**Radio-controlled slope mower for hire fleets**

**Who needs it and why**
- Hire firms rent mowers to contractors, orchards and councils for banks where a person shouldn't walk behind a machine.
- Customers are untrained. They hit stumps and stones, and they return the mower dirty.

**What it does**
- Petrol-powered mower, steered from a hand-held radio transmitter up to 100 m away.
- Nominal cut 550 mm wide. Cutting height is set by radio, from 40 mm or lower to 180 mm or higher.
- Works up and across slopes of 30 degrees at 3.5 km/h or more.
- No mains on site: it must keep driving as long as there is fuel.
- Lights the ground ahead at dusk.

**Limits**
- At most 1,400 mm long, 1,000 mm wide (garden gates) and 700 mm high (under a van shelf).
- At most 150 kg, to go up a light trailer ramp.

**Hard use**
- The running gear meets a stump on one side: 1,500 N lengthwise.
- The cutting housing meets one: 950 N at blade height, from any side.
- Wet grass, dust, and a hose-down after each hire.
- A failed travel drive is swapped in the hire yard within an hour, with hand tools.

**Safety**
- Blade tip speed no higher than 96.5 m/s, the usual limit in mower standards.
- A stop button on the machine, or a lost radio signal, stops travel, lift and engine. The mower then stays put on the slope.

**Business**
- 300 a year.
- Parts and assembly at most €3,500 each.

The designer's answer:

**What the slope asks**

At the 150 kg limit, a 30 degree bank pulls back with 150 × 9.81 × sin 30 = 736 N. Rolling in grass, taken as a tenth of the wheel load, adds 127 N. On a 185 mm tyre radius, 863 N is 160 N m, or 40 N m a wheel. Turning on the spot needs about 0.7 × 368 N × 450/395 × 0.185 m = 54 N m a wheel for short times.

**1. Four driven wheels, steered by skidding**

Tracks would grip better, but they add rollers, tensioners and belts to a machine with a €3,500 ceiling. Steered wheels need a linkage. So each wheel gets its own motor, and the two sides run at different speeds.

Track is 790 mm and wheelbase 900 mm. Across a 30 degree slope, the mower stands while its centre of gravity is below 395 / tan 30 = 684 mm. The whole machine is only 628 mm high.

**2. A petrol engine that also makes the traction current**

Climbing at 1.17 m/s takes 863 × 1.17 = 1,010 W at the wheels, about 1,490 W electrical at 68% efficiency. Batteries alone would need some 60 Ah for each hour. Instead, the 4.5 kW engine drives a 1,500 W generator by belt. Two 12 V, 12 Ah blocks only start the engine and cover peaks.

**3. Wheel drives: two spur stages**

A worm gearbox can hold by itself, but at about 55% efficiency the same climb would draw 2,300 W, more than the generator gives. Two spur stages, 13:92 and 12:84, give 49.5:1.

- A 350 W motor at 3,000 rpm gives 1.11 N m. Times 49.5 and 85% efficiency, that is 47 N m at 61 rpm, or 4.2 km/h. The drivers limit the peak to 80 N m.
- A 2 N m spring brake on each motor holds 99 N m at the wheel, against 34 N m needed.
- The stump's 1,500 N acts 49.5 mm outside the outer bearing, and the inner one sits 37 mm further in. The outer bearing sees 3.5 kN, the inner one 2.0 kN. With the wheel's load and an 80 N m drive peak added, that is about 4.4 and 2.7 kN, within their static ratings of 6.55 and 3.25 kN. The blow's highest bending stress in the shaft lies at the end of the gear's keyway: 2,007 N × 27.5 mm = 55 N m, about 63 MPa. With the same additions, bending and torque together make about 105; even tripled by the notch, that stays below the steel's yield point of some 750 MPa.
- Case and cover are symmetrical, so one pair of castings fits all four corners. That keeps tooling cost down.
- The drive hangs on four M8 screws, and the motor on four through-bolts from inside the frame.

**4. A stiff frame without suspension**

A pivoting axle would keep all wheels down, but it would carry motors and cables on a moving part. The frame is rigid instead: 3 mm S355 side plates, 600 mm across, with 25 × 40 × 2 mm tubes inside their tops. The tubes' closed section takes twist, and their ends are shut against water and dirt. A 6 mm doubler backs each drive. Its screws are countersunk, because the deck's skirts pass the front doublers with 5 mm to spare.

**5. The engine rides on the deck**

With the engine on the frame, a belt to the blades would have to follow 170 mm of lift. On the deck, the cutter sits straight on the crankshaft, and the lift carries about 500 N.

Four cranks hold the deck level. A cross tube joins the front pair, and tie rods swing the rear pair in step. The deck moves 96 mm forward as it goes down.

Two 2,500 N actuators push the front cranks:

- Deck high: 500 × 190.5 / 77.3 / 2 = 616 N each, twice that in a 1 g bump.
- Deck low, stump met while backing up a 30 degree bank: the deck's weight then has a lever of 94 × cos 30 + 166 × sin 30 = 164 mm. That makes (950 × 166 + 500 × 164) / 52 / 2 = about 2,300 N each, if both share it evenly. A corner lies 36 mm outside the cranks, which stand 500 mm apart, so one side may take the whole blow and 7% more: (1.07 × 950 × 166 + 500 × 164 / 2) / 52 = about 4,000 N. That case sizes them: they push with 2,500 N, but hold 5,000 N.

The same 4,000 N passes through a 10 mm pin, 15.5 mm from the outer arm and 34.5 mm from the crank: 4,000 × 15.5 × 34.5 / 50 = 43 N m, about 435 MPa. A plain clevis pin would bend, so this one is 42CrMo4 at 32 HRC, like the output shafts. The arm's share, 2,760 N, brings the end of the cross tube to about 290 of its 355 MPa. At the rear, the actuators' lugs have feet 55 mm long. Feet of 38.5 mm would load the rail's 2 mm wall with 113 MPa in shear at their ends; these load it with 56 MPa.

A blow from the side bends the 6 mm cranks flatwise. With the deck low, one at a rear corner puts 950 × 516 / 316 / 2 = 776 N on each rear crank. Even held square at both ends, a crank then sees 776 × 95 mm = 74 N m on 36 × 6 mm: about 340 MPa, against 235. The cranks must be stiffer, or the frame must guide the deck's rear.

**6. Blades that fold back**

A one-piece bar sends a stone's blow into the crankshaft. Two swinging blades, pivoted 165 mm out, fold away. Each pulls with about 0.16 kg × 0.21 m × (346 rad/s)² = 4 kN, so a hardened bush carries the pull into the 5 mm carrier and the bolt only clamps. At 3,300 rpm a corner at 275 mm radius runs at 95 m/s.

Steel skirts close the sides, with their edges turned in below the blades. Rubber flaps close front and rear but let grass in.

**7. Electrics in one closed box**

Batteries, fuses, contactor and boards stand behind the deck, under a lid on foam. The regulator hangs outside to shed its heat. The aerial stands on the lid, since steel would screen it. Heavy leads are 16 and 10 mm². Cables follow the rails, and those to the deck have slack loops for its travel. Two lamps sit in the front plate.

One contact of the stop button drops the contactor, brake current, lift relays, ignition and the magnet of the engine's flywheel brake. The other cuts the actuators. The receiver's fail-safe does the same through the processor. A watchdog, in case that hangs, isn't in the model yet and has to be added.

**Making it, at 300 a year**

- Sheet and plate: laser-cut and folded with standard tools, 2 mm for covers and the box, 3 mm for side plates and deck, 5 and 6 mm for lugs, cranks and doublers. Bends have an inside radius equal to the thickness.
- Gear cases and covers: 1,200 of each justify gravity dies in A356. Walls have 2 degrees of draft; bearing seats and joint face are milled in one set-up.
- Gears: hobbed 16MnCr5, case-hardened, bores ground.
- Shafts, hubs, pulleys: turned.
- Flaps and gaskets: cut on steel-rule dies.
- Frame, lift shaft and deck: welded in jigs, then powder coated.
- Bought: engine, generator, motors with brakes, actuators, wheels, batteries, radio, lamps, switchgear, bearings, seals.

**Assembly and service**

1. Weld the caps into the rails, then weld the frame.
2. Build four drives on the bench and screw them to the side plates. Fit the lamps.
3. Hang the cranks.
4. Build the deck complete: flaps, engine, generator, belt, guard, cutter, hood.
5. Pin the deck to the cranks, then fit tie rods and actuators. Level the deck at the forks.
6. Fit hubs and wheels.
7. Equip the box, lay the cables, close the lid.

To change a drive, raise the deck, take off the wheel and undo four screws and the motor's leads.

**Check against the brief**

| Target | Verdict |
|---|---|
| 550 mm cut | Met as a nominal width: blades straight out sweep 546 mm, 4 / 550 = 0.7% less |
| Height 40 to 180 mm | Met: 30 to 200 mm |
| 30 degrees | To be tested. At the expected 120 kg each wheel needs 32 N m while all four grip, against 47. Nose up, the rear axle carries about three quarters of the load, so once the front wheels slip a rear one needs 48, just over its rating: the maker has to allow that for a whole climb, or the motor must grow. Open too are grip on wet grass, of at least tan 30 + 0.1 = 0.68, and engine oil supply, which the engine's maker has to approve at 30 degrees |
| 3.5 km/h | Met up to 17% wheel slip: 4.2 km/h at the motors' rated load; slip on wet grass to be measured |
| Drives while there is fuel | Not shown: at 120 kg, about 1,200 W for the steepest climb and about 110 W for lamps, brakes and controls, of 1,500 W at 3,300 rpm. Under load the engine turns slower; the generator's output there has to be measured |
| Size | Met: 1,270 × 880 × 628 mm, or 657 high with the deck up and the transmitter on the hood |
| 150 kg | 120 kg estimated; to be weighed |
| Stump on a wheel | Shaft and bearings met; rim, gear case and frame to be tested |
| Stump on the housing | Missed from the side: at a rear corner the cranks bend. Lengthwise to be tested. A stump near the middle asks each actuator for 2,300 N. At a corner one side takes most of the blow, since the cross tube is soft in twist and shares little: about 4,000 of the 5,000 N that an actuator holds, with the deck's weight still an estimate. The maker has to confirm that hold at a closed length of 183 mm; that case, the skirts and the cranks to be tested |
| Hose-down | The actuators are bought to IP66, as unsealed ones would take in water; the motors, the slotted generator, and the box with its vent and cable grommets, to be tested, in dust too |
| Drive swap in an hour | To be tested |
| Tip speed | To be tested: 95 m/s at 3,300 rpm, but the engine may run faster without load; the governor's top speed to be checked in that state, and sealed at 3,300 rpm |
| Stop and hold | Brakes met: 99 N m against 34; the processor's watchdog has to be added; tyre grip and stopping times to be tested |
| Radio 100 m | To be tested |
| Light ahead | Met: two 12 W lamps |
| €3,500 | Not costed; parts and assembly have to be priced before release. Wheels, four like drives and folded sheet serve it |

**Trade-offs I accept, except the second**

- There is no blade clutch, so the blades turn whenever the engine does, and would run down slowly with it after a stop. The engine is therefore bought with a spring-applied flywheel brake, hidden under its shroud and not drawn. It stops both when the radio or the stop button cuts the current of the magnet that holds it off; its stopping time is to be tested.
- Braking downhill feeds the battery, with no resistor to take the excess when it is full. Overcharged, it can gas and burst: a guarded resistor outside the box must take up to 736 × 1.17 = 861 W. That need is missed. Still to be worked out are the circuit that switches the resistor in, the voltage at which it does so, and a place where so much heat meets neither grass, fuel nor hands.
- Wheels have no encoders and the lift has no position sensor, so the operator corrects by eye.
- The lift uses 79.6 of the actuators' 80 mm.
- The engine's tank measures 205 × 40 × 146 mm outside, little more than a litre, so refuelling is frequent.

The model that follows still lacks that resistor, the watchdog, and cranks or a guide that withstand a blow from the side. These hold up its release.

design.py (build123d, millimetres) builds the pieces and their assembly, and ends with product, the parts list, where each made piece names the folder of its shop programs. Its other words: bodies: what moves as one, the first standing still; joins: how the copies of a body hold; joints: a tree, each at 0 in the pose drawn; holds_by: the pair that keeps a setting, or hand, or load; loops: pins that close a linkage; couples: gears, screws, belts and cables; rolls: how it runs on the floor; cables: drawn only; order: each copy with the way it comes from, and how far; show: about six seconds of the product at work; along: threaded on before the wire is fixed; yearly: how many are made in a year; spec: the ratings, loads, sizes and flows of such a product; drives: what moves each axis; tools: tool points with their payload. Part 1 of 4:

FILE: design.py
"""Four-wheel radio-controlled slope mower, 550 mm cut. The front face is y = 0; the machine's left is +x."""
import math

from build123d import *


# ---------------------------------------------------------------- stock and holes
SHEET, PLATE, FLAT, CRANK_T = 2, 3, 5, 6  # sheet is bent over an inside radius of its own thickness
CLEAR = {3: 3.4, 5: 5.5, 6: 6.6, 8: 9, 10: 11}  # clearance holes
PITCH = {3: 0.5, 5: 0.8, 6: 1, 8: 1.25, 10: 1.5, 16: 2}
CLINCH_HOLE = {3: 4.2, 5: 6.4, 6: 8.7}
LEAD_IN, COUNTERSINK = 0.5, 2.24  # a countersunk head is so many times its thread
SIDES = (1, -1)  # left, right

# ---------------------------------------------------------------- frame
HALF = 300
INNER = HALF - PLATE
FOOT_Z = 135
RAIL_W, RAIL_H, RAIL_WALL, RAIL_R, RAIL_TOP = 25, 40, 2, 3, 395
RAIL_X, RAIL_Z = INNER - RAIL_W / 2, RAIL_TOP - RAIL_H / 2
RAIL_CAP_PLAY = 0.3  # a cap is let into each rail's rear end, flush, and welded all round
FLANGE_Y, FLANGE_HALF = 2 * PLATE + RAIL_W, INNER - RAIL_W  # the front plate's flange lies between the rails
FRONT_EAR_Z = RAIL_TOP - RAIL_WALL  # beside the flange the plate stays flat and closes the rails; the corner weld, dressed to the bend's round, isn't drawn
FRONT_AXLE, WHEELBASE, AXLE_Z, TRACK = 84, 900, 185, 790
AXLES = (FRONT_AXLE, FRONT_AXLE + WHEELBASE)
MIDDLE = FRONT_AXLE + WHEELBASE / 2
ARCH_FOOT, ARCH_CROWN, ARCH_Z, ARCH_R = 327, 212, 262, 200  # the side arch, from the middle
NOSE_FOOT, NOSE_CROWN, NOSE_Z, NOSE_R = 280, 240, 240, 35  # the front arch, from the centre line
BEAM_Z = 160  # the tube between the rear drives
DOUBLER_T, DOUBLER_HALF, DOUBLER_TOP = 6, 75, 60  # welded inside the side plates, behind the drives; from the axle
DOUBLER_POST, DOUBLER_WINDOW = (55, 100), (40, -25, 35)  # the front ones rise to the rails, and overlap the deck's skirts in every position
TOW_AT, TOW_HOLE = (1088, 240), 25
RAIL_BUSH_D, RAIL_BUSH_BORE, RAIL_BUSH_HOLE = 20, 8.5, 20.5
RAIL_BUSH_X = INNER - RAIL_WALL - RAIL_W  # it stands on the rail's outer wall, and proud of the inner one for its weld
LAMP_X, LAMP_Z, LAMP_D, LAMP_BODY, LAMP_DEPTH, LAMP_SCREW_Y = 168, 320, 80, 76, 30, 18
BRACKET_W = 30  # lamp bracket
CABLE_CLIP, CABLE_CLIP_Y = (21, 11, 16), (225, 480, 660)  # under the rails

# ---------------------------------------------------------------- rear box
BOX_Y, BOX_TOP, BOX_FLOOR, BOX_DEPTH = 935, 625, 370, 120
GUSSET_Y, GUSSET_Z, GUSSET_R = 820, 470, 150
BACK_Y, KNEE_Z, LID_EDGE_Z, HEEL = 1120, 450, 400, (40, 65)  # the box's back
REAR_PLATE_Z, APRON_HALF, APRON_Z = (355, 430), 80, 282
REGULATOR, REGULATOR_Z, REGULATOR_FEET = (112, 100, 48), 300, 66  # on the apron, in the open air
SEAL_T, FOAM_T, SEAL_W, SEAL_HOLE, LEDGE_W, LID_GAP = 2, 3, 20, 10, 15, 1  # the lid stops on its nuts, with the foam squeezed to SEAL_T
LID_SCREW_X, LID_SCREW_Y, LID_SCREW_Z = (-230, 0, 230), BOX_Y + 14, 415
REAR_PLATE_Y, WALL_FLANGE_Y = BACK_Y - SHEET - SEAL_T - PLATE, LID_SCREW_Y + 12
FLOOR_Z = BOX_FLOOR + SHEET
LID_SLOPE = math.atan2(BACK_Y - BOX_Y - BOX_DEPTH, BOX_TOP - KNEE_Z)
STOP_X, AERIAL_X, STOP_Z, STOP_HOLE = -175, 100, 468, 22.3
STOP_Y = BACK_Y - (STOP_Z - KNEE_Z) * math.tan(LID_SLOPE)
GROMMET_HOLE = 20
WALL_GROMMETS = [(258, 528), (-266, 418)]
FLOOR_GROMMETS = [(272, 964), (-272, 964), (172, 958), (-115, 1096)]  # left and right motors, starter, regulator
TIES, TIE_W = (11, 13.5), 4.8  # round the thin and the thick bundles
WALL_SCREWS, WALL_VENT = [(-240, 570), (50, 570)], (-240, 457)
PANEL = [(958, 440, 6), (1092, 440, 6), (1040, 603, 6), (958, 603, 6)]
PANEL_WINDOW = [(982, 468, 6), (1060, 468, 6), (1026, 575, 6), (982, 575, 6)]
PANEL_SCREWS = [(970, 452), (1075, 452), (1031, 591), (970, 591)]
METER_AT, METER_HOLE, ROCKER_AT, ROCKER_HOLE, SOCKET_AT, SOCKET_HOLE = (1006, 545), 29, (1000, 492), (19.2, 13), (1034, 492), 16.2
BATTERY, BATTERY_Y = (151, 98, 95), 1024  # 12 V 12 Ah block
BATTERY_X = BATTERY[0] / 2
TRAY_LIP, STRAP_W, STRAP_FOOT, STRAP_BOLT_X = 20, 30, 26, 170
PAD_T, PAD_GAP, PAD_W, PAD_LEG = 5, 3.5, 15, 50  # foam round the batteries: free, squeezed, on the tray, down the strap
BATTERY_Z = FLOOR_Z + SHEET
CONTACTOR_AT, SOLENOID_AT, GEAR_FEET, CONTACTOR, SOLENOID, STUD_PITCH = (-254, 1062), (258, 1062), 32, (52, 46, 66), (44, 44, 48), 26
FUSE_AT, BUS_AT, BLOCK_FEET, FUSE_BLOCK, BUS_BAR, STUD_H = (210, 1042), (-205, 1042), 60, (40, 104, 24), (22, 104, 14), 12
FUSE_STUDS = {"battery": (-10, -40), **{name: (10, 20 * k - 40) for k, name in enumerate(("control", "charge", "starter", "drives", "generator"))}}
BUS_STUDS = {name: (0, 18 * k - 45) for k, name in enumerate(("battery", "starter", "left driver", "right driver", "thin", "generator"))}
FLOOR_SCREWS = [(x, y + s * feet) for (x, y), feet in ((CONTACTOR_AT, GEAR_FEET), (SOLENOID_AT, GEAR_FEET), (FUSE_AT, BLOCK_FEET), (BUS_AT, BLOCK_FEET)) for s in SIDES]
BOARD_PLATE_X, BOARD_Z, BOARD_PLATE_H, STANDOFF, BOARD_T = (-273, 225), 543, 116, 12, 1.6
DRIVER_BOARD, DRIVER_X, CONTROL_BOARD, CONTROL_X, RECEIVER_X = (130, 110), (-66, -202), (180, 100), 95, 205
HEAT_BLOCK, HEAT_BLOCK_V, GAP_PAD_T = (72, 38, 8), 1, 1.5  # under the driver's transistors; the pad is squeezed to 1
BOARD_HOLE, BOARD_INSET = 3.2, 5
BOARD_Y = BOX_Y + SHEET + STANDOFF
DRIVER_PLUGS = {"plus": (0, 42), "minus": (0, -40), "signal": (0, -23), "brakes": (-59.5, 40),
                **{f"{end} {leg}": (s * 46, t * 32) for end, t in zip(("front", "rear"), SIDES) for leg, s in zip("ba", SIDES)}}
MOTOR_FUSES, FUSE_PEG = [(DRIVER_PLUGS["front a"][0], s * 13) for s in SIDES], 2.4  # the pegs of their holders
POWER_ROW, SIGNAL_ROW, POWER_SOCKET_H, SIGNAL_SOCKET_H = -40, 42, 10, 7
CONTROL_PLUGS = {**{name: (u, POWER_ROW) for name, u in (("supply", -73), ("switch", -59), ("stop", -39), ("contactor", -19), ("lamps", 13), ("left actuator", 27), ("right actuator", 41), ("solenoid", 55), ("ignition", 69))},
                 **{name: (u, SIGNAL_ROW) for name, u in (("meter", -62), ("receiver", -48), ("servo", 14), ("left driver", 36), ("right driver", 61))}}

# ---------------------------------------------------------------- wheel drive; z runs outward from the side plate, y up from the axle
STAGE_1, STAGE_2, SHIFT, BACKLASH = (0.8, 13, 92), (1.25, 12, 84), 0.4, 0.06  # module, pinion, wheel: 49.5:1
LAY_Y = STAGE_2[0] * (STAGE_2[1] + STAGE_2[2]) / 2
MOTOR_Y = LAY_Y + STAGE_1[0] * (STAGE_1[1] + STAGE_1[2]) / 2
MOTOR_D, MOTOR_L, MOTOR_PILOT = 101, 72, 30
MOTOR_SCREW_PITCH, MOTOR_SCREW_L, MOTOR_SCREW_SEAT = 61, 80, -71  # through the whole motor, from inside the frame
BRAKE_D, BRAKE_END, BRAKE_LEVER = 68, 94, 42  # the lever lifts the brake by hand, for pushing and towing
O_RING, O_GROOVE = (62, 2), (3, 1.5)  # bore and cord; width and depth
O_RING_R = sum(O_RING) / 2
CASE_R, CASE_TOP_R, CASE_H, CASE_WALL, CASE_FLOOR, DRAFT = 61.5, 50.5, 39, 5, 6, 2
EAR_R, DOWEL_EAR_R, EAR_BLEND = 9.5, 7, 5
MOUNT_EARS = [(s * x, y) for x, y in ((56, -32), (62, 45)) for s in SIDES]
COVER_EARS = MOUNT_EARS + [(s * 38, 140) for s in SIDES]
DOWELS, DOWEL_D, DOWEL_L, DOWEL_DEPTH = [(s * 53, 95) for s in SIDES], 5, 12, 7
MOTOR_SCREWS = [(s * MOTOR_SCREW_PITCH / 2, MOTOR_Y + t * MOTOR_SCREW_PITCH / 2) for s in SIDES for t in SIDES]
MOUNT_THREAD, COVER_THREAD, MOTOR_THREAD, MOTOR_BOSS_R = 17.5, 12, 10, 6
B6000, B6003, B6005, OIL_SEAL = (10, 26, 8), (17, 35, 10), (25, 47, 12), (25, 40, 7)  # bore, outside, width
BOSS_Z, BOSS_WALL, RELIEF, END_FLOAT = 13.5, 5.5, 0.7, 0.2
GASKET_T, COVER_T, NOSE_H, CAP_H = 0.5, 5, 22, 12
COVER_Z = CASE_H + GASKET_T
WHEEL_1_Z, WHEEL_1_W, WHEEL_2_W, WHEEL_2_L, WHEEL_2_HUB = 14.5, 8, 14, 23, 34
PINION_Z, COLLAR_Z = WHEEL_1_Z + WHEEL_1_W, WHEEL_1_Z + WHEEL_2_L
WEB_HOLES, WEB_HOLE_D, WEB_PCD = 6, 20, 66  # in the final wheel
LAY_SEAT, GEAR_SEAT, LAY_PRESS, PRESS = 12, 22, 0.03, 0.03
BEARING_FIT, HOUSING_PLAY, LAND_UNDER = 0.01, 0.02, 0.05  # inner rings are pressed on (k6), outer rings slide (H7); the seal's land is undersize
HUB_SEAT, HUB_TAPER, DRAW_UP = 22, 10, 2  # a 1:10 cone, by its middle; the nut draws the hub on with 100 N m
KEYS = {4: (4, 2.5, 1.8), 5: (5, 3, 2.3), 6: (6, 3.5, 2.8), 8: (7, 4, 3.3)}  # DIN 6885, by width: height, depth in shaft, in hub
LAY_KEY, GEAR_KEY, HUB_KEY = (4, 8), (6, 20), (6, 28)  # width, length
HUB_Z, HUB_L, HUB_BODY, HUB_FLANGE, HUB_FLANGE_T, HUB_SPIGOT, HUB_PCD = 64, 38, 38, 88, 10, 40, 70
SHAFT_END, NUT_THREAD = 128, 16
WHEEL_Z, RIM_DISC = TRACK / 2 - HALF, 4
HUB_FACE = WHEEL_Z - RIM_DISC / 2 - HUB_Z
GEAR_KEY_Z, HUB_KEY_Z = WHEEL_1_Z + WHEEL_2_L / 2, HUB_Z + HUB_L / 2
TYRE_R, BEAD_R, RIM_HALF, LUGS, LUG_W = AXLE_Z, 89, 30, 12, 16  # 3.50-7
LUG_LINE = [(-18, -2), (-6, 19), (20, 48)]  # a lug's middle: along the tread, across it

# ---------------------------------------------------------------- deck lift; crank sizes are rearward and up from the pivot
FRONT_PIVOT, PIVOT_SPAN = 208, 316
PIVOTS = (FRONT_PIVOT, FRONT_PIVOT + PIVOT_SPAN)
ARM_END, ROD_PIN, TUBE_AT = (188, -31), (0, 81), (-45, 115)
PIVOT_R, ARM_R, PIN_R, TUBE_R, CRANK_THROAT = 18, 14, 13, 17, (48, 42, -26)
CRANK_X = 250
TUBE_D, TUBE_WALL, TUBE_HALF, OUTER_ARM_X = 22, 2.5, 310, 297
PIN_D, DECK_PIN_D, PIN_PLAY = 10, 12, 0.3
BUSH_OD, BUSH_FLANGE, BUSH_FLANGE_T, SLEEVE_D, SIDE_PLAY = 14, 20, 1, 22, 0.4
SLEEVE_SPACER = RAIL_BUSH_X - CRANK_X - CRANK_T / 2 - BUSH_FLANGE_T - SIDE_PLAY
SLEEVE_L = SLEEVE_SPACER + BUSH_FLANGE_T + CRANK_T + 2 * SIDE_PLAY
FORK_W, FORK_SLOT, FORK_L = 20, 40, 60  # DIN 71752 G10 x 40
ROD_START, ROD_THREAD = FORK_SLOT + 2, 30
ROD_L = PIVOT_SPAN - 2 * ROD_START
ANCHOR_Y, ANCHOR_H, ANCHOR_GAP, ANCHOR_R = 454, 28, 10, 11  # the actuator's rear pin
ACTUATOR_CLOSED, STROKE, ACTUATOR_ROD, ACTUATOR_OFFSET, ACTUATOR_MOTOR = 183, 80, 20, 38, 38
ACTUATOR_GEARS, ACTUATOR_CAN, ACTUATOR_COLLAR = (14, 44), 108, (144, 156)  # along it, from the rear pin
ANCHOR_Z = RAIL_TOP + ANCHOR_H
PIN_Y, PIN_Z = FRONT_PIVOT + ROD_PIN[0], RAIL_Z + ROD_PIN[1]
ACTUATOR_L = math.hypot(PIN_Y - ANCHOR_Y, PIN_Z - ANCHOR_Z)
ACTUATOR_WAY = (0, (PIN_Y - ANCHOR_Y) / ACTUATOR_L, (PIN_Z - ANCHOR_Z) / ACTUATOR_L)
LIFT_RANGE = (-51, 10.5)  # cut 30 to 200

# ---------------------------------------------------------------- deck; y from the crankshaft, z from the deck's top
ENGINE_Y, HANGER_H = 545, 49
HANGER_Z = RAIL_Z + ARM_END[1]
DECK_Z = HANGER_Z - HANGER_H
DECK_HALF, DECK_ENDS = 286, (-377, 367)
SKIRT, SKIRT_FLANGE, LIP, CORNER_GAP = 143, 23, 40, 3  # the skirts' depth and their flanges, turned in below the blades
HANGER_Y = [y + ARM_END[0] - ENGINE_Y for y in PIVOTS]
HANGER_X = (CRANK_X - CRANK_T / 2 - 0.5 - FLAT, CRANK_X + CRANK_T / 2 + BUSH_FLANGE_T + 0.5)  # each lug's inner face
HANGER_FOOT, HANGER_TAB, TAB_PLAY = 56, 20, 0.2
FLAP_T, FLAP_W, FLAP_H, STRIP_H, FLAP_BOLTS, FLAP_PITCH, FLAP_BOLT_Z = 4, 550, 128, 25, 11, 50, -20
RIB_Y, RIB_H, RIB_BRIDGE, RIB_KNEE = (-115, 72), 50, 30, (58, 15, 109)  # beside the engine's bolts; each end's knee holds a skirt: root, tip, depth
ENGINE_PCD, ENGINE_HOLE, ENGINE_PAD_R = 203, 64, 20  # three-bolt flange of vertical-shaft engines
ENGINE_BOLTS = [(ENGINE_PCD / 2 * math.sin(math.radians(a)), -ENGINE_PCD / 2 * math.cos(math.radians(a))) for a in (0, 120, 240)]
CRANK_D, CRANK_END, CRANK_KEY, GENERATOR_SHAFT, GENERATOR_KEY, SLIDE_FIT = 25, -90, (8, 50), 17, (5, 16), 0.03
BELT_W, BELT_H, BELT_PITCH_LINE, BELT_ANGLE, BELT_Z, GROOVE_DEPTH = 13, 8, 3.3, 34, -43, 11  # section A, as it lies in an ISO 4183 groove
ENGINE_PULLEY, GENERATOR_PULLEY, PULLEY_W, GENERATOR_Y = 85, 75, 20, 244
PULLEY_TOP, PULLEY_Z = BELT_Z + PULLEY_W / 2, BELT_Z - PULLEY_W / 2
GENERATOR_D, GENERATOR_H, GENERATOR_BOLTS, GENERATOR_PILOT, GENERATOR_WINDOW = 124, 140, 64, 40, (90, 126)
SLIDE_HALF, SLIDE_ENDS, SLIDE_TAB, TAB_HALF, TAB_Y = 112, (166, 301), 38, 25, 316
BELT_FITTING, BELT_TAKE_UP = 19, 25  # the generator's travel toward the engine and away from it
SLIDE_BOLTS = [(s * 95, y) for s in SIDES for y in (204, 268)]
TENSION_Y, TENSION_Z, TENSION_R = 352, 25, 13
GUARD_HALF, GUARD_DEPTH, GUARD_FLANGE, GUARD_ENDS, GUARD_HOLE, GUARD_GAP = 57, 70, 22, (-70, 322), 50, 1
GUARD_BOLTS = [(s * 43, y) for y in (GUARD_ENDS[0] - 13, GUARD_ENDS[1] + 13) for s in SIDES]
HOOD_HALF, HOOD_H, HOOD_FOOT, HOOD_ENDS, HOOD_VENT = 136, 227, 27, (177, 335), 50
HOOD_BOLTS = [(s * 151, y) for y in (200, 315) for s in SIDES]
HOOD_SCREWS = [(s * 100, 322) for s in SIDES]
SERVO_AT, SERVO_FEET, SERVO_BODY = (265, 172), 27, (40, 36, 40)  # y, z on the hood's right wall
DRUM_R, DRUM_W, BOWDEN_D, THROTTLE_TURN = 10, 8, 5, 40
HOOD_GROMMET = (GENERATOR_Y, 95)
CUT_D, BLADE_Z, BLADE_T, BLADE_PIVOT = 550, -130, 4, 165
BLADE_W, BLADE_ROOT, BLADE_BEVEL, BLADE_LAND, BLADE_JOURNAL, BLADE_PLAY, BLADE_FLOAT = 54, 40, 25, 0.4, 20, 0.4, 0.8
BLADE_L = math.sqrt((CUT_D / 2 - BLADE_PIVOT) ** 2 - (BLADE_W / 2) ** 2)  # its corners stay inside the cut however it swings
BLADE_BUSH_D, BLADE_BUSH_L, BLADE_SPIGOT = 30, 7, 16  # the spigot takes the blade's pull into the carrier; the bolt only clamps
CARRIER_Z, CARRIER_R, CARRIER_END_R = BLADE_Z + BLADE_BUSH_L, 55, 26
ADAPTER_BODY, ADAPTER_SPIGOT, ADAPTER_PCD, CLAMP_D, PULLEY_WASHER_D, CLAMP_T = 40, 35, 64, 44, 26, 8
ADAPTER_L = PULLEY_Z - CARRIER_Z - FLAT
TRANSMITTER_AT, STICK_X, STICK_Y, TRANSMITTER_H = (80, 173), 49, 2, 68

# ---------------------------------------------------------------- engine; z from its flange
BLOCK_H, BARREL_X, BARREL_Z, HEAD_Y = 155, 30, 100, -255
SHROUD = [(-76, -248, 18), (76, -248, 18), (108, -90, 200), (116, 70, 50), (60, 118, 40), (-60, 118, 40), (-116, 70, 50), (-108, -90, 200)]
SHROUD_TOP, SHROUD_SLOPE = 211, 5  # height on the crankshaft
RECOIL_Z, RECOIL_TOP, RECOIL_R, RECOIL_TOP_R, BADGE_R = 222, 267, 99, 72, 31
RECOIL_FEET, RECOIL_ROWS = [(102 * math.sin(math.radians(a)), -102 * math.cos(math.radians(a))) for a in range(0, 360, 60)], (78.5, 82.5, 86.5, 90.5, 94.5)
RECOIL_NUTS = RECOIL_FEET[::2]
CLEANER = [(88, -250, 14), (156, -250, 40), (170, -170, 120), (168, -84, 22), (122, -84, 18), (98, -185, 120)]
CLEANER_Z, CLEANER_KNOB = (143, 208), (136, -160)
SILENCER_X, SILENCER_Y, SILENCER_Z = (-152, -90), (-256, -122), (32, 143)
TANK_X, TANK_Y, TANK_Z, FILLER = (-135, 70), (121, 161), (40, 186), (-85, 141)
PLUG_SEAT = Plane((BARREL_X - 60, HEAD_Y + 1, BARREL_Z + 31), z_dir=(-0.4, -1, -0.2))
GOVERNOR_AT, GOVERNOR_ARM, GOVERNOR_Z, SHEATH_STOP_Y = (132, 2), 15, BLOCK_H - 3, -40
BOWDEN_Z = GOVERNOR_Z + 6
STARTER_AT, STARTER_R, PULL_AT, DIPSTICK_AT = (112, 127), 26, (-146, 166, 270), (-146, 93, 100)

ON, UNDER = (Align.CENTER, Align.CENTER, Align.MIN), (Align.CENTER, Align.CENTER, Align.MAX)
FROM_CORNER = (Align.MIN, Align.MIN, Align.MIN)


# ================================================================ sketches
def outline(corners, plane=Plane.XY):
    """A polygon through (u, v) or (u, v, corner radius)."""
    points = [c[:2] for c in corners]
    area = sum(a[0] * b[1] - a[1] * b[0] for a, b in zip(points, points[1:] + points[:1]))
    with BuildSketch(plane) as sketch:
        Polygon(*(points if area > 0 else points[::-1]), align=None)
        for u, v, radius in (c for c in corners if len(c) == 3):
            fillet(sketch.vertices().sort_by_distance((u, v, 0))[0], radius)
    return sketch.sketch


def both_sides(half):
    """The corners of a half outline, and their mirror images."""
    return half + [(-c[0], *c[1:]) for c in half[::-1]]


def wrapped(circles, plane=Plane.XY):
    """The outline drawn anticlockwise round circles (u, v, r), like a belt; a negative r is a hollow."""
    runs = []
    for (u0, v0, r0), (u1, v1, r1) in zip(circles, circles[1:] + circles[:1]):
        a = math.atan2(v1 - v0, u1 - u0) - math.acos((r0 - r1) / math.hypot(u1 - u0, v1 - v0))
        runs.append(((u0 + r0 * math.cos(a), v0 + r0 * math.sin(a)), (u1 + r1 * math.cos(a), v1 + r1 * math.sin(a))))
    with BuildSketch(plane) as sketch:
        with BuildLine():
            for (start, end), (onward, _) in zip(runs, runs[1:] + runs[:1]):
                run = Line(start, end)
                if math.dist(end, onward) > 1e-6:
                    TangentArc(end, onward, tangent=run % 1)
        make_face()
    return sketch.sketch


def folded(line, thickness, plane):
    """The section of a bent sheet whose metal lies on the left of the line."""
    ways = [(Vector(*b) - Vector(*a)).normalized() for a, b in zip(line, line[1:])]
    near, far = [], []
    for point, before, after in zip(line, ways[:1] + ways, ways + ways[-1:]):
        across = Vector(-before.Y - after.Y, before.X + after.X) * (thickness / (1 + before.dot(after)))
        turn = before.cross(after).Z
        radii = [(), ()] if abs(turn) < 1e-6 else [(2 * thickness,), (thickness,)][::1 if turn > 0 else -1]
        near.append((*point, *radii[0]))
        far.append((point[0] + across.X, point[1] + across.Y, *radii[1]))
    return outline(near + far[::-1], plane)


def chamfered(profile):
    """The points of a turned profile (r, z) or (r, z, chamfer)."""
    points = []
    for before, here, after in zip(profile[-1:] + profile, profile, profile[1:] + profile[:1]):
        if len(here) == 2:
            points.append(here)
            continue
        for other in (before, after):
            share = here[2] / math.dist(here[:2], other[:2])
            points.append((here[0] + share * (other[0] - here[0]), here[1] + share * (other[1] - here[1])))
    return points


def turned(profile):
    """Half section of a turned piece, to revolve about Z."""
    return outline(chamfered(profile), Plane.XZ)


def tip_radius(module, count, shift):
    return module * (count / 2 + 1 + shift)


def toothed(module, count, shift, z):
    """Involute spur teeth of 20 degrees, one of them on +X."""
    pressure = math.radians(20)
    pitch, tip = module * count / 2, tip_radius(module, count, shift)
    base, root = pitch * math.cos(pressure), tip - 2.25 * module
    half = (math.pi / 2 + 2 * shift * math.tan(pressure)) / count - BACKLASH / 2 / pitch + math.tan(pressure) - pressure
    foot = max(base, root)
    radii = [foot + (tip - foot) * k / 4 for k in range(5)]
    flank = [(r, half - math.tan(math.acos(base / r)) + math.acos(base / r)) for r in radii]
    polar = lambda r, a: (r * math.cos(a), r * math.sin(a))
    edges, step = [], 2 * math.pi / count
    for a in (k * step for k in range(count)):
        for s in SIDES:
            edges.append(Edge.make_spline([Vector(polar(r, a + s * w)) for r, w in flank]))
            if base > root:
                edges.append(Edge.make_line(polar(root, a + s * half), polar(base, a + s * half)))
        edges.append(Edge.make_three_point_arc(polar(tip, a - flank[-1][1]), polar(tip, a), polar(tip, a + flank[-1][1])))
        edges.append(Edge.make_three_point_arc(polar(root, a + flank[0][1]), polar(root, a + step / 2), polar(root, a + step - flank[0][1])))
    return Pos(0, 0, z) * Face(Wire.combine(edges)[0])


def hub_keyway(bore, key):
    """The broached keyway of a hub, toward +X."""
    width = key[0]
    return outline([(0, -width / 2), (bore / 2 + KEYS[width][2], -width / 2), (bore / 2 + KEYS[width][2], width / 2), (0, width / 2)])


def key_floor(shaft, key, z):
    """The plane on which a key lies in its shaft, on the +X side."""
    return Plane((shaft / 2 - KEYS[key[0]][1], 0, z), x_dir=(0, 0, 1), z_dir=(1, 0, 0))


def shaft_keyway(shaft, key, z):
    with BuildSketch(key_floor(shaft, key, z)) as sketch:
        SlotOverall(key[1], key[0])
    return sketch.sketch


def board_holes(size):
    columns = (1, 0, -1) if size == CONTROL_BOARD else SIDES
    return [(s * (size[0] / 2 - BOARD_INSET), t * (size[1] / 2 - BOARD_INSET)) for s in columns for t in SIDES]


BOARD_POSTS = [(x + u, BOARD_Z + v) for x, size in [*((x, DRIVER_BOARD) for x in DRIVER_X), (CONTROL_X, CONTROL_BOARD)] for u, v in board_holes(size)]


# ================================================================ frame: flat pieces lie in XY, with x rearward and y up
def side_plate(window):
    with BuildPart() as plate:
        extrude(outline([
            (0, FOOT_Z, 3), (MIDDLE - ARCH_FOOT, FOOT_Z, 20), (MIDDLE - ARCH_CROWN, ARCH_Z, ARCH_R), (MIDDLE + ARCH_CROWN, ARCH_Z, ARCH_R),
            (MIDDLE + ARCH_FOOT, FOOT_Z, 20), (BACK_Y - HEEL[0], FOOT_Z, 10), (BACK_Y, FOOT_Z + HEEL[1], 20), (BACK_Y, KNEE_Z, 2 * SHEET),
            (BOX_Y + BOX_DEPTH, BOX_TOP, 2 * SHEET), (BOX_Y, BOX_TOP, 2 * SHEET), (BOX_Y, GUSSET_Z, GUSSET_R), (GUSSET_Y, RAIL_TOP, 40), (0, RAIL_TOP, 2 * PLATE)]), PLATE)
        with Locations(*[(y, AXLE_Z) for y in AXLES]):
            with Locations((0, MOTOR_Y)):
                Hole(MOTOR_D / 2 + 1.5)
            with Locations(*MOUNT_EARS):
                Hole(CLEAR[8] / 2)
        with Locations(*[(y, RAIL_Z) for y in PIVOTS]):
            Hole(CLEAR[8] / 2)
        with Locations(TOW_AT):
            Hole(TOW_HOLE / 2)
        if window:
            extrude(outline(PANEL_WINDOW), PLATE, mode=Mode.SUBTRACT)
            with Locations(*PANEL_SCREWS):
                Hole(CLINCH_HOLE[5] / 2)
    return plate.part


def make_left_side_plate():
    return side_plate(window=True)


def make_right_side_plate():
    return side_plate(window=False)


def front_doubler_outline():
    """Rearward and up from the axle."""
    front, foot, top = PLATE - FRONT_AXLE, FOOT_Z - AXLE_Z, RAIL_TOP - RAIL_H - AXLE_Z
    (near, far), (half, low, high) = DOUBLER_POST, DOUBLER_WINDOW
    with BuildSketch() as sketch:
        add(outline([(front, foot), (far, foot, 5), (far, top), (near, top), (near, DOUBLER_TOP, 15), (front, DOUBLER_TOP)]))
        with Locations((0, MOTOR_Y)):
            Circle(MOTOR_D / 2 + 1.5, mode=Mode.SUBTRACT)
        with Locations((0, (low + high) / 2)):
            RectangleRounded(2 * half, high - low, 12, mode=Mode.SUBTRACT)
    return sketch.sketch


def doubler(shape, countersunk):
    with BuildPart() as plate:
        extrude(shape, DOUBLER_T, dir=(0, 0, 1))
        with Locations(*[(x, y, DOUBLER_T) for x, y in MOUNT_EARS]):
            if countersunk:
                CounterSinkHole(CLEAR[8] / 2, COUNTERSINK * 8 / 2, counter_sink_angle=90)
            else:
                Hole(CLEAR[8] / 2)
    return plate.part


def make_left_doubler(countersunk=True):
    return doubler(mirror(front_doubler_outline(), Plane.YZ), countersunk)


def make_right_doubler(countersunk=True):
    return doubler(front_doubler_outline(), countersunk)


def make_rear_doubler(countersunk=True):
    half = [(DOUBLER_HALF, FOOT_Z - AXLE_Z, 5), (DOUBLER_HALF, DOUBLER_TOP, 10), (DOUBLER_HALF - 30, DOUBLER_TOP, 10), (DOUBLER_HALF - 30, 0, 15)]
    return doubler(outline(both_sides(half)), countersunk)


def rail_section():
    with BuildSketch(Plane.XZ) as section:
        RectangleRounded(RAIL_W, RAIL_H, RAIL_R)
        RectangleRounded(RAIL_W - 2 * RAIL_WALL, RAIL_H - 2 * RAIL_WALL, RAIL_R - RAIL_WALL, mode=Mode.SUBTRACT)
    return section.sketch


def make_rail():
    with BuildPart() as rail:
        extrude(Pos(0, PLATE) * rail_section(), PLATE - BOX_Y)
        with Locations(Plane.YZ), Locations(*[(y, 0) for y in PIVOTS]):
            Hole(CLEAR[8] / 2)
            Cylinder(RAIL_BUSH_HOLE / 2, RAIL_W, align=UNDER, mode=Mode.SUBTRACT)
    return rail.part


def make_rail_cap():
    with BuildPart() as cap:
        with BuildSketch():
            RectangleRounded(RAIL_W - 2 * RAIL_WALL - RAIL_CAP_PLAY, RAIL_H - 2 * RAIL_WALL - RAIL_CAP_PLAY, RAIL_R - RAIL_WALL)
        extrude(amount=PLATE)
    return cap.part


def make_rail_bush():
    with BuildPart() as bush:
        Cylinder(RAIL_BUSH_D / 2, RAIL_W, align=ON)
        Hole(RAIL_BUSH_BORE / 2)
    return bush.part


def make_axle_beam():
    with BuildPart() as beam:
        extrude(rail_section(), INNER - DOUBLER_T, both=True)
    return beam.part


def make_front_plate():
    with BuildPart() as plate:
        extrude(folded([(FLANGE_Y, RAIL_TOP), (0, RAIL_TOP), (0, FOOT_Z)], PLATE, Plane.YZ), FLANGE_HALF, both=True)
        with BuildSketch(Plane.XZ):  # the ears, each with the bend's relief
            with Locations(*[(s * RAIL_X, (FOOT_Z + FRONT_EAR_Z) / 2) for s in SIDES]):
                Rectangle(RAIL_W, FRONT_EAR_Z - FOOT_Z)
            with Locations(*[(s * (FLANGE_HALF + PLATE / 2), RAIL_TOP - PLATE) for s in SIDES]):
                SlotOverall(4 * PLATE, PLATE, rotation=90, mode=Mode.SUBTRACT)
        extrude(amount=-PLATE)
        arch = [(INNER, 0), (INNER, FOOT_Z), (NOSE_FOOT, FOOT_Z + 8, 8), (NOSE_CROWN, NOSE_Z, NOSE_R)]
        extrude(outline(both_sides(arch), Plane.XZ), -PLATE, mode=Mode.SUBTRACT)
        with Locations(Plane.XZ), Locations(*[(s * LAMP_X, LAMP_Z) for s in SIDES]):
            Hole((LAMP_BODY + 1) / 2)
        with Locations(*[(s * LAMP_X, LAMP_SCREW_Y, RAIL_TOP) for s in SIDES]):
            Hole(CLEAR[6] / 2)
    return plate.part


def make_rear_plate():
    low, high = REAR_PLATE_Z
    with BuildPart() as plate:
        extrude(outline(both_sides([(APRON_HALF, APRON_Z, 10), (APRON_HALF, low, 10), (INNER, low), (INNER, high)])), PLATE)
        with Locations(*[(x, LID_SCREW_Z) for x in LID_SCREW_X], *[(s * REGULATOR_FEET, REGULATOR_Z) for s in SIDES]):
            Hole(CLINCH_HOLE[5] / 2)
    return plate.part


def make_actuator_lug():
    with BuildPart() as lug:
        extrude(wrapped([(-ANCHOR_R, 0, 0), (4 * ANCHOR_R, 0, 0), (0, ANCHOR_H, ANCHOR_R)]), FLAT)  # the long foot spares the rail's thin wall
        with Locations((0, ANCHOR_H)):
            Hole((PIN_D + PIN_PLAY) / 2)
    return lug.part


def make_lamp_bracket():
    top, back = RAIL_TOP - PLATE - LAMP_Z, LAMP_DEPTH + SHEET
    with BuildPart() as bracket:
        extrude(folded([(back, -BRACKET_W / 2), (back, top), (2 * PLATE + 1, top)], SHEET, Plane.YZ), BRACKET_W / 2, both=True)
        with Locations(Plane.XZ):
            Hole(CLEAR[6] / 2)
        with Locations((0, LAMP_SCREW_Y, top)):
            Hole(CLINCH_HOLE[6] / 2)
    return bracket.part


# ================================================================ rear box
def make_box_wall():
    top = BOX_TOP - SHEET - SEAL_T
    with BuildPart() as wall:
        extrude(folded([(WALL_FLANGE_Y, top), (BOX_Y, top), (BOX_Y, BOX_FLOOR), (REAR_PLATE_Y, BOX_FLOOR)], SHEET, Plane.YZ), INNER, both=True)
        with Locations(Plane.XZ.offset(-BOX_Y - SHEET)):
            for places, d in ((WALL_GROMMETS, GROMMET_HOLE), (WALL_SCREWS + [WALL_VENT], CLEAR[6])):
                with Locations(*places):
                    Cylinder(d / 2, SHEET, align=ON, mode=Mode.SUBTRACT)
        with Locations(*[(x, LID_SCREW_Y, top) for x in LID_SCREW_X]):
            Hole(CLINCH_HOLE[5] / 2, SHEET)
        with Locations((0, 0, FLOOR_Z)):
            for places, d in ((FLOOR_GROMMETS, GROMMET_HOLE), (FLOOR_SCREWS, CLINCH_HOLE[5]), ([(s * STRAP_BOLT_X, BATTERY_Y) for s in SIDES], CLINCH_HOLE[6])):
                with Locations(*places):
                    Hole(d / 2, SHEET)
    return wall.part


def on_slope(x):
    return Plane((x, STOP_Y, STOP_Z), x_dir=(-1, 0, 0), z_dir=(0, math.cos(LID_SLOPE), math.sin(LID_SLOPE)))


def lid_line(depth, low, front):
    """The lid's contour, so deep inside it, from the height low to y = front."""
    return [(BACK_Y - depth, low), (BACK_Y - depth, KNEE_Z - depth * math.tan(LID_SLOPE / 2)),
            (BOX_Y + BOX_DEPTH - depth * math.tan(math.pi / 4 - LID_SLOPE / 2), BOX_TOP - depth), (front, BOX_TOP - depth)]


def make_lid_ledge():
    with BuildPart() as ledge:
        extrude(folded(lid_line(SHEET + SEAL_T, REAR_PLATE_Z[1], WALL_FLANGE_Y), SHEET, Plane.YZ), LEDGE_W / 2, both=True)
    return ledge.part


def make_lid():
    with BuildPart() as lid:
        extrude(folded(lid_line(0, LID_EDGE_Z, BOX_Y), SHEET, Plane.YZ), INNER - LID_GAP, both=True)
        with Locations(*[(x, LID_SCREW_Y, BOX_TOP) for x in LID_SCREW_X]):
            Hole(CLEAR[5] / 2)
        with Locations(Plane.XZ), Locations(*[(x, LID_SCREW_Z) for x in LID_SCREW_X]):
            Cylinder(CLEAR[5] / 2, BACK_Y, align=UNDER, mode=Mode.SUBTRACT)
        for x, d in ((STOP_X, STOP_HOLE), (AERIAL_X, CLEAR[6])):
            with Locations(on_slope(x)):
                Hole(d / 2, SHEET)
    return lid.part


def make_lid_gasket():
    with BuildPart() as gasket:
        Box(2 * (INNER - LID_GAP), SEAL_W, FOAM_T, align=ON)
        with Locations(*[(x, 0) for x in LID_SCREW_X]):
            Hole(SEAL_HOLE / 2)
    return gasket.part


def make_switch_panel():
    with BuildPart() as panel:
        extrude(outline(PANEL), SHEET)
        with Locations(*PANEL_SCREWS):
            Hole(CLEAR[5] / 2)
        with Locations(METER_AT):
            Hole(METER_HOLE / 2)
        with Locations(SOCKET_AT):
            Hole(SOCKET_HOLE / 2)
        with Locations(ROCKER_AT):
            Box(*ROCKER_HOLE, SHEET, align=ON, mode=Mode.SUBTRACT)
    return panel.part


def make_battery_tray():
    half = BATTERY[1] / 2 + PAD_GAP + SHEET
    with BuildPart() as tray:
        extrude(folded([(-half, TRAY_LIP), (-half, 0), (half, 0), (half, TRAY_LIP)], SHEET, Plane.YZ), BATTERY[0] - 2, both=True)
    return tray.part


def make_battery_strap():
    half, top = BATTERY_X + BATTERY[0] / 2 + PAD_GAP, SHEET + BATTERY[2] + PAD_GAP
    with BuildPart() as strap:
        extrude(folded([(-half - STRAP_FOOT, 0), (-half, 0), (-half, top), (half, top), (half, 0), (half + STRAP_FOOT, 0)], SHEET, Plane.XZ), STRAP_W / 2, both=True)
        with Locations(*[(s * STRAP_BOLT_X, 0) for s in SIDES]):
            Hole(CLEAR[6] / 2)
    return strap.part


def make_board_plate():
    with BuildPart() as plate:
        with BuildSketch():
            with Locations((sum(BOARD_PLATE_X) / 2, BOARD_Z)):
                RectangleRounded(BOARD_PLATE_X[1] - BOARD_PLATE_X[0], BOARD_PLATE_H, 5)
        extrude(amount=PLATE)
        with Locations(*WALL_SCREWS):
            Hole(CLINCH_HOLE[6] / 2)
        with Locations(*BOARD_POSTS):
            Hole(CLINCH_HOLE[3] / 2)
    return plate.part


def heat_slab(thickness):
    with BuildPart() as slab:
        with BuildSketch():
            RectangleRounded(*HEAT_BLOCK[:2], 4)
        extrude(amount=thickness)
    return slab.part


def make_heat_block():
    return heat_slab(HEAT_BLOCK[2])


def make_gap_pad():
    return heat_slab(GAP_PAD_T)


def circuit_board(size, pegs=()):
    with BuildPart() as board:
        Box(*size, BOARD_T, align=ON)
        with Locations(*board_holes(size)):
            Hole(BOARD_HOLE / 2)
        for place in pegs:
            with Locations(place):
                Hole(FUSE_PEG / 2)
    return board.part


def make_driver_board():
    return circuit_board(DRIVER_BOARD, MOTOR_FUSES)


def make_control_board():
    return circuit_board(CONTROL_BOARD)


# ================================================================ wheel drive
def case_room(plane):
    return wrapped([(0, 0, CASE_R - CASE_WALL), (0, MOTOR_Y, CASE_TOP_R - CASE_WALL)], plane)


def case_outline(plane):
    """The joint face of case, gasket and cover, with its ears."""
    with BuildSketch(plane) as sketch:
        add(wrapped([(0, 0, CASE_R), (0, MOTOR_Y, CASE_TOP_R)]))
        smooth = [tuple(v) for v in sketch.vertices()]
        with Locations(*COVER_EARS):
            Circle(EAR_R)
        with Locations(*DOWELS):
            Circle(DOWEL_EAR_R)
        corners = [v for v in sketch.vertices() if len({round(e.tangent_at(Vector(v)).get_angle(Vector(1, 0.3)), 1) % 180 for e in sketch.edges() if e.distance_to(v) < 1e-5}) > 1]
        fillet([v for v in corners if min(math.dist(tuple(v), p) for p in smooth) > 1e-3], EAR_BLEND)
    return sketch.sketch


def case_block(stock):
    """The outside of the gear case, drafted from its joint face."""
    joint = Plane.XY.offset(CASE_H + stock)
    with BuildPart() as block:
        extrude(case_outline(joint), -CASE_H - 2 * stock)
        draft(block.faces().filter_by(Plane.XY, reverse=True), joint, -DRAFT)
    return block.part


def case_casting(stock=0):
    """The gear case as cast; stock lies on the back and the joint face."""
    with BuildPart() as case:
        add(case_block(stock))
        extrude(case_room(Plane.XY.offset(CASE_H + stock)), CASE_FLOOR - CASE_H - stock, taper=DRAFT, mode=Mode.SUBTRACT)
        for y, bearing in ((0, B6003), (LAY_Y, B6000)):
            with BuildSketch(Plane((0, y, CASE_FLOOR))):
                Circle(bearing[1] / 2 + BOSS_WALL)
            extrude(amount=BOSS_Z - CASE_FLOOR, taper=DRAFT)
        fillet([e for e in case.edges() if abs(e.bounding_box().max.Z - CASE_FLOOR) < 1e-3 and e.bounding_box().size.Z < 1e-3], 2)
        with BuildSketch(Plane.XY.offset(BOSS_Z)):  # bosses for the motor's screws
            with Locations(*MOTOR_SCREWS):
                Circle(MOTOR_BOSS_R)
        extrude(amount=CASE_FLOOR - BOSS_Z, taper=-DRAFT)
        fillet([e for e in case.edges(Select.LAST).filter_by_position(Axis.Z, CASE_FLOOR - 0.01, CASE_FLOOR + 0.01) if e.is_closed and e.radius < 2 * MOTOR_BOSS_R], 1.5)
    return case.part


def bearing_seat(bearing, depth):
    """A blind seat from z = 0 down, relieved under the inner ring."""
    r = (bearing[1] + HOUSING_PLAY) / 2
    return turned([(0, 0), (r + LEAD_IN, 0), (r, -LEAD_IN), (r, -depth), (r - 2.5, -depth), (r - 2.5, -depth - RELIEF), (0, -depth - RELIEF)])


def tapped(size, depth):
    """A blind tapped hole from z = 0 down."""
    core = (size - PITCH[size]) / 2
    return turned([(0, 0), (size / 2, 0), (size / 2, -depth), (core, -depth), (core, -depth - 2 * PITCH[size]), (0, -depth - 2 * PITCH[size])])


def bore(section):
    """The solid that a half section sweeps about Z, as a tool."""
    return Solid.revolve(section.face(), 360, Axis.Z)


def make_gear_case():
    with BuildPart() as case:
        add(case_casting())
        for y, bearing in ((0, B6003), (LAY_Y, B6000)):
            with Locations((0, y, BOSS_Z)):
                add(bore(bearing_seat(bearing, bearing[2])), mode=Mode.SUBTRACT)
        with Locations((0, MOTOR_Y)):
            Hole(MOTOR_PILOT / 2)
        with BuildSketch():
            with Locations((0, MOTOR_Y)):
                Circle(O_RING_R + O_GROOVE[0] / 2)
                Circle(O_RING_R - O_GROOVE[0] / 2, mode=Mode.SUBTRACT)
        extrude(amount=O_GROOVE[1], mode=Mode.SUBTRACT)
        with Locations(*[Location((x, y, 0), (180, 0, 0)) for x, y in MOTOR_SCREWS]):
            add(bore(tapped(5, MOTOR_THREAD)), mode=Mode.SUBTRACT)
        with Locations(*[(x, y, CASE_H) for x, y in COVER_EARS]):
            add(bore(tapped(5, COVER_THREAD)), mode=Mode.SUBTRACT)
        with Locations(*[Location((x, y, 0), (180, 0, 0)) for x, y in MOUNT_EARS]):
            add(bore(tapped(8, MOUNT_THREAD)), mode=Mode.SUBTRACT)
        with Locations(*[(x, y, CASE_H) for x, y in DOWELS]):
            Hole(DOWEL_D / 2, DOWEL_DEPTH + 1)
    return case.part


def cover_casting(stock=0):
    """The gear cover as cast; stock lies on the joint face and the nose."""
    with BuildPart() as cover:
        extrude(case_outline(Plane.XY.offset(-stock)), COVER_T + stock, taper=DRAFT)
        extrude(wrapped([(0, 0, B6005[1] / 2 + BOSS_WALL + 4), (0, LAY_Y, B6000[1] / 2 + BOSS_WALL)], Plane.XY.offset(COVER_T)), CAP_H - COVER_T, taper=DRAFT)
        with BuildSketch(Plane.XY.offset(CAP_H)):
            Circle(B6005[1] / 2 + BOSS_WALL)
        extrude(amount=NOSE_H - CAP_H + stock, taper=DRAFT)
        for z in (COVER_T, CAP_H):
            fillet(cover.faces().filter_by(Plane.XY).filter_by_position(Axis.Z, z - 0.01, z + 0.01)[0].inner_wires()[0].edges(), 2)
    return cover.part


def make_gear_cover():
    seat = (B6005[1] + HOUSING_PLAY) / 2
    with BuildPart() as cover:
        add(cover_casting())
        revolve(turned([(0, 0), (seat + LEAD_IN, 0), (seat, LEAD_IN), (seat, B6005[2] + END_FLOAT), (OIL_SEAL[1] / 2, B6005[2] + END_FLOAT),
                        (OIL_SEAL[1] / 2, NOSE_H - LEAD_IN), (OIL_SEAL[1] / 2 + LEAD_IN, NOSE_H), (0, NOSE_H)]), Axis.Z, mode=Mode.SUBTRACT)
        with Locations(Location((0, LAY_Y, 0), (180, 0, 0))):
            add(bore(bearing_seat(B6000, B6000[2] + END_FLOAT)), mode=Mode.SUBTRACT)
        with Locations(*[(x, y, COVER_T) for x, y in COVER_EARS]):
            CounterSinkHole(CLEAR[5] / 2, COUNTERSINK * 5 / 2, counter_sink_angle=90)
        with Locations(*DOWELS):
            Hole((DOWEL_D + SLIDE_FIT) / 2)
    return cover.part


def make_case_gasket():
    with BuildPart() as gasket:
        extrude(case_outline(Plane.XY), GASKET_T)
        extrude(case_room(Plane.XY), GASKET_T, mode=Mode.SUBTRACT)
        with Locations(*COVER_EARS, *DOWELS):
            Hole(CLEAR[5] / 2)
    return gasket.part


LAY_JOURNAL, LAY_SEAT_R, PINION_R = (B6000[0] + BEARING_FIT) / 2, (LAY_SEAT + LAY_PRESS) / 2, tip_radius(*STAGE_2[:2], SHIFT)
PINION_END = COLLAR_Z + 0.5
LAYSHAFT = [(0, BOSS_Z - B6000[2]), (LAY_JOURNAL, BOSS_Z - B6000[2], LEAD_IN), (LAY_JOURNAL, BOSS_Z), (LAY_SEAT_R, BOSS_Z, 0.3), (LAY_SEAT_R, PINION_Z),
            (PINION_R, PINION_Z), (PINION_R, PINION_END), (LAY_SEAT / 2, PINION_END), (LAY_SEAT / 2, COVER_Z), (LAY_JOURNAL, COVER_Z),
            (LAY_JOURNAL, COVER_Z + B6000[2], LEAD_IN), (0, COVER_Z + B6000[2])]
LAY_KEY_Z = WHEEL_1_Z + WHEEL_1_W / 2 - 0.3


def make_layshaft():
    with BuildPart() as shaft:
        revolve(turned(LAYSHAFT), Axis.Z)
        with Locations((0, 0, PINION_Z)):
            Cylinder(PINION_R + 1, PINION_END - PINION_Z, align=ON, mode=Mode.SUBTRACT)
        extrude(toothed(*STAGE_2[:2], SHIFT, PINION_Z), PINION_END - PINION_Z, dir=(0, 0, 1))
        extrude(shaft_keyway(LAY_SEAT, LAY_KEY, LAY_KEY_Z), LAY_SEAT / 2, mode=Mode.SUBTRACT)
    return shaft.part


WHEEL_1_R, WHEEL_2_R = tip_radius(STAGE_1[0], STAGE_1[2], -SHIFT), tip_radius(STAGE_2[0], STAGE_2[2], -SHIFT)
FIRST_WHEEL = [(LAY_SEAT / 2, 0, LEAD_IN), (WHEEL_1_R, 0), (WHEEL_1_R, WHEEL_1_W), (LAY_SEAT / 2, WHEEL_1_W, LEAD_IN)]
FINAL_WHEEL = [(GEAR_SEAT / 2, 0, LEAD_IN), (WHEEL_2_HUB / 2, 0, LEAD_IN), (WHEEL_2_HUB / 2, WHEEL_2_L - WHEEL_2_W), (WHEEL_2_R, WHEEL_2_L - WHEEL_2_W),
               (WHEEL_2_R, WHEEL_2_L), (GEAR_SEAT / 2, WHEEL_2_L, LEAD_IN)]


def gear_wheel(profile, stage, seat, key):
    length = profile[-1][1]
    with BuildPart() as wheel:
        revolve(turned([(c[0] + 1, c[1]) if c[0] == profile[-2][0] else c for c in profile]), Axis.Z)
        extrude(toothed(stage[0], stage[2], -SHIFT, -1), length + 2, dir=(0, 0, 1), mode=Mode.INTERSECT)
        extrude(hub_keyway(seat, key), length, mode=Mode.SUBTRACT)
    return wheel.part


def make_first_wheel():
    return gear_wheel(FIRST_WHEEL, STAGE_1, LAY_SEAT, LAY_KEY)


def make_final_wheel():
    with BuildPart() as wheel:
        add(gear_wheel(FINAL_WHEEL, STAGE_2, GEAR_SEAT, GEAR_KEY))
        with PolarLocations(WEB_PCD / 2, WEB_HOLES, 180 / WEB_HOLES):
            Hole(WEB_HOLE_D / 2)
    return wheel.part


def cone_radius(z):
    return HUB_SEAT / 2 - (z - HUB_KEY_Z) / HUB_TAPER / 2


INNER_JOURNAL, OUTER_JOURNAL, SEAL_LAND, COLLAR_R = (B6003[0] + BEARING_FIT) / 2, (B6005[0] + BEARING_FIT) / 2, (OIL_SEAL[0] - LAND_UNDER) / 2, 14.5
LAND_Z, CONE_Z, THREAD_Z, RUN_OUT = COVER_Z + B6005[2] + 1, HUB_Z - DRAW_UP, HUB_Z + HUB_L - DRAW_UP, 4

SHAFT_NOSE = [(OUTER_JOURNAL, COVER_Z), (OUTER_JOURNAL, LAND_Z), (SEAL_LAND, LAND_Z + 1), (SEAL_LAND, CONE_Z - 1.5), (cone_radius(CONE_Z), CONE_Z), (cone_radius(THREAD_Z), THREAD_Z, LEAD_IN)]
OUTPUT_SHAFT = [(0, BOSS_Z - B6003[2]), (INNER_JOURNAL, BOSS_Z - B6003[2], LEAD_IN), (INNER_JOURNAL, BOSS_Z), ((GEAR_SEAT + PRESS) / 2, BOSS_Z, LEAD_IN),
                ((GEAR_SEAT + PRESS) / 2, COLLAR_Z), (COLLAR_R, COLLAR_Z), (COLLAR_R, COVER_Z), *SHAFT_NOSE, (NUT_THREAD / 2, THREAD_Z), (NUT_THREAD / 2, SHAFT_END, 1.5), (0, SHAFT_END)]
THREAD_ROOT, CENTRE_DEPTH = NUT_THREAD / 2 - 1.5, 3.5


def make_output_shaft():
    with BuildPart() as shaft:
        revolve(turned(OUTPUT_SHAFT), Axis.Z)
        revolve(turned([(THREAD_ROOT, THREAD_Z), (NUT_THREAD, THREAD_Z), (NUT_THREAD, THREAD_Z + RUN_OUT), (THREAD_ROOT, THREAD_Z + RUN_OUT)]), Axis.Z, mode=Mode.SUBTRACT)
        revolve(turned([(0, SHAFT_END - CENTRE_DEPTH), (CENTRE_DEPTH * math.tan(math.radians(30)), SHAFT_END), (0, SHAFT_END)]), Axis.Z, mode=Mode.SUBTRACT)
        extrude(shaft_keyway(GEAR_SEAT, GEAR_KEY, GEAR_KEY_Z), GEAR_SEAT / 2, mode=Mode.SUBTRACT)
        extrude(shaft_keyway(HUB_SEAT, HUB_KEY, HUB_KEY_Z), HUB_SEAT / 2, mode=Mode.SUBTRACT)
    return shaft.part


WHEEL_HUB = [(cone_radius(HUB_Z), 0, LEAD_IN), (HUB_BODY / 2, 0, LEAD_IN), (HUB_BODY / 2, HUB_FACE - HUB_FLANGE_T), (HUB_FLANGE / 2, HUB_FACE - HUB_FLANGE_T, LEAD_IN),
             (HUB_FLANGE / 2, HUB_FACE, LEAD_IN), (HUB_SPIGOT / 2, HUB_FACE), (HUB_SPIGOT / 2, HUB_L, 1), (cone_radius(HUB_Z + HUB_L), HUB_L, LEAD_IN)]
WHEEL_BOLTS = [(HUB_PCD / 2 * math.cos(math.radians(a)), HUB_PCD / 2 * math.sin(math.radians(a))) for a in (45, 135, 225, 315)]


def make_wheel_hub():
    with BuildPart() as hub:
        revolve(turned(WHEEL_HUB), Axis.Z)
        extrude(hub_keyway(HUB_SEAT, HUB_KEY), HUB_L, mode=Mode.SUBTRACT)
        with Locations(*WHEEL_BOLTS):
            Hole(8 / 2)
    return hub.part


# ================================================================ deck lift
def crank(circles):
    with BuildPart() as plate:
        extrude(wrapped([(0, 0, PIVOT_R), (*ARM_END, ARM_R), *circles]), CRANK_T)
        with Locations((0, 0), ARM_END):
            Hole(BUSH_OD / 2)
        with Locations(ROD_PIN):
            Hole((PIN_D + PIN_PLAY) / 2)
    return plate.part


def make_front_crank():
    with BuildPart() as plate:
        add(crank([CRANK_THROAT, (*ROD_PIN, PIN_R), (*TUBE_AT, TUBE_R), (-52, 52, -30)]))
        with Locations(TUBE_AT):
            Hole((TUBE_D + PIN_PLAY) / 2)
    return plate.part


def make_rear_crank():
    return crank([CRANK_THROAT, (*ROD_PIN, PIN_R), (-40, 50, -29)])  # its front edge is hollow to clear the fork


def make_outer_arm():
    with BuildPart() as arm:
        extrude(wrapped([(*ROD_PIN, PIN_R), (*TUBE_AT, TUBE_R)]), CRANK_T)
        with Locations(ROD_PIN):
            Hole((PIN_D + PIN_PLAY) / 2)
        with Locations(TUBE_AT):
            Hole((TUBE_D + PIN_PLAY) / 2)
    return arm.part


def make_cross_tube():
    with BuildPart() as tube:
        with BuildSketch():
            Circle(TUBE_D / 2)
            Circle(TUBE_D / 2 - TUBE_WALL, mode=Mode.SUBTRACT)
        extrude(amount=TUBE_HALF, both=True)
    return tube.part


SLEEVE_BORE, SLEEVE_JOURNAL = 8.2, DECK_PIN_D - 0.06
PIVOT_SLEEVE = [(SLEEVE_BORE / 2, 0), (SLEEVE_D / 2, 0, LEAD_IN), (SLEEVE_D / 2, SLEEVE_SPACER, 0.3), (SLEEVE_JOURNAL / 2, SLEEVE_SPACER),
                (SLEEVE_JOURNAL / 2, SLEEVE_L, 0.3), (SLEEVE_BORE / 2, SLEEVE_L)]


def make_pivot_sleeve():
    with BuildPart() as sleeve:
        revolve(turned(PIVOT_SLEEVE), Axis.Z)
    return sleeve.part


TIE_ROD = [(0, 0), (PIN_D / 2, 0, 0.8), (PIN_D / 2, ROD_L, 0.8), (0, ROD_L)]


def make_tie_rod():
    with BuildPart() as rod:
        revolve(turned(TIE_ROD), Axis.Z)
    return rod.part


# ================================================================ deck
def make_deck_pan():
    front, back = DECK_ENDS
    top_half, inset = DECK_HALF - 2 * PLATE, 2 * PLATE + CORNER_GAP
    with BuildPart() as pan:
        with Locations((0, (front + back) / 2)):
            Box(2 * top_half, back - front - 4 * PLATE, PLATE, align=UNDER)
        extrude(folded(both_sides([(DECK_HALF - SKIRT_FLANGE, -SKIRT), (DECK_HALF, -SKIRT), (DECK_HALF, 0)]), PLATE, Plane.XZ.offset(-front - inset)), front - back + 2 * inset)
        extrude(folded([(back, -LIP), (back, 0), (front, 0), (front, -LIP)], PLATE, Plane.YZ), DECK_HALF - inset, both=True)
        with Locations(Plane.XZ), Locations((0, FLAP_BOLT_Z)), GridLocations(FLAP_PITCH, 0, FLAP_BOLTS, 1):
            Hole(CLEAR[6] / 2)
        with BuildSketch():
            Circle(ENGINE_HOLE / 2)
            with Locations(*ENGINE_BOLTS, *SLIDE_BOLTS):
                Circle(CLEAR[8] / 2)
            with Locations(*GUARD_BOLTS, *HOOD_BOLTS):
                Circle(CLINCH_HOLE[6] / 2)
            with Locations((0, GENERATOR_Y + (BELT_TAKE_UP - BELT_FITTING) / 2)):
                RectangleRounded(*GENERATOR_WINDOW, 10)
            with Locations(*[(s * (x + FLAT / 2), y) for x in HANGER_X for y in HANGER_Y for s in SIDES]):
                Rectangle(FLAT + TAB_PLAY, HANGER_TAB + TAB_PLAY)
        extrude(amount=-PLATE, mode=Mode.SUBTRACT)
    return pan.part


def make_deck_lug():
    with BuildPart() as lug:
        extrude(wrapped([(-HANGER_FOOT / 2, 0, 0), (HANGER_FOOT / 2, 0, 0), (0, HANGER_H, ARM_R)]), FLAT)
        with Locations((-HANGER_TAB / 2, -PLATE)):
            Box(HANGER_TAB, PLATE, FLAT, align=FROM_CORNER)
        with Locations((0, HANGER_H)):
            Hole((DECK_PIN_D + PIN_PLAY) / 2)
    return lug.part


def make_deck_rib():
    half, (root, tip, knee) = DECK_HALF - PLATE - 0.5, RIB_KNEE
    with BuildPart() as rib:
        extrude(outline(both_sides([(GUARD_HALF + 5, -RIB_BRIDGE, 10), (GUARD_HALF + 35, -RIB_H, 20), (half - root, -RIB_H, 30), (half - tip, -knee, 3), (half, -knee, 2), (half, 0, 2 * PLATE)])), PLATE)
    return rib.part
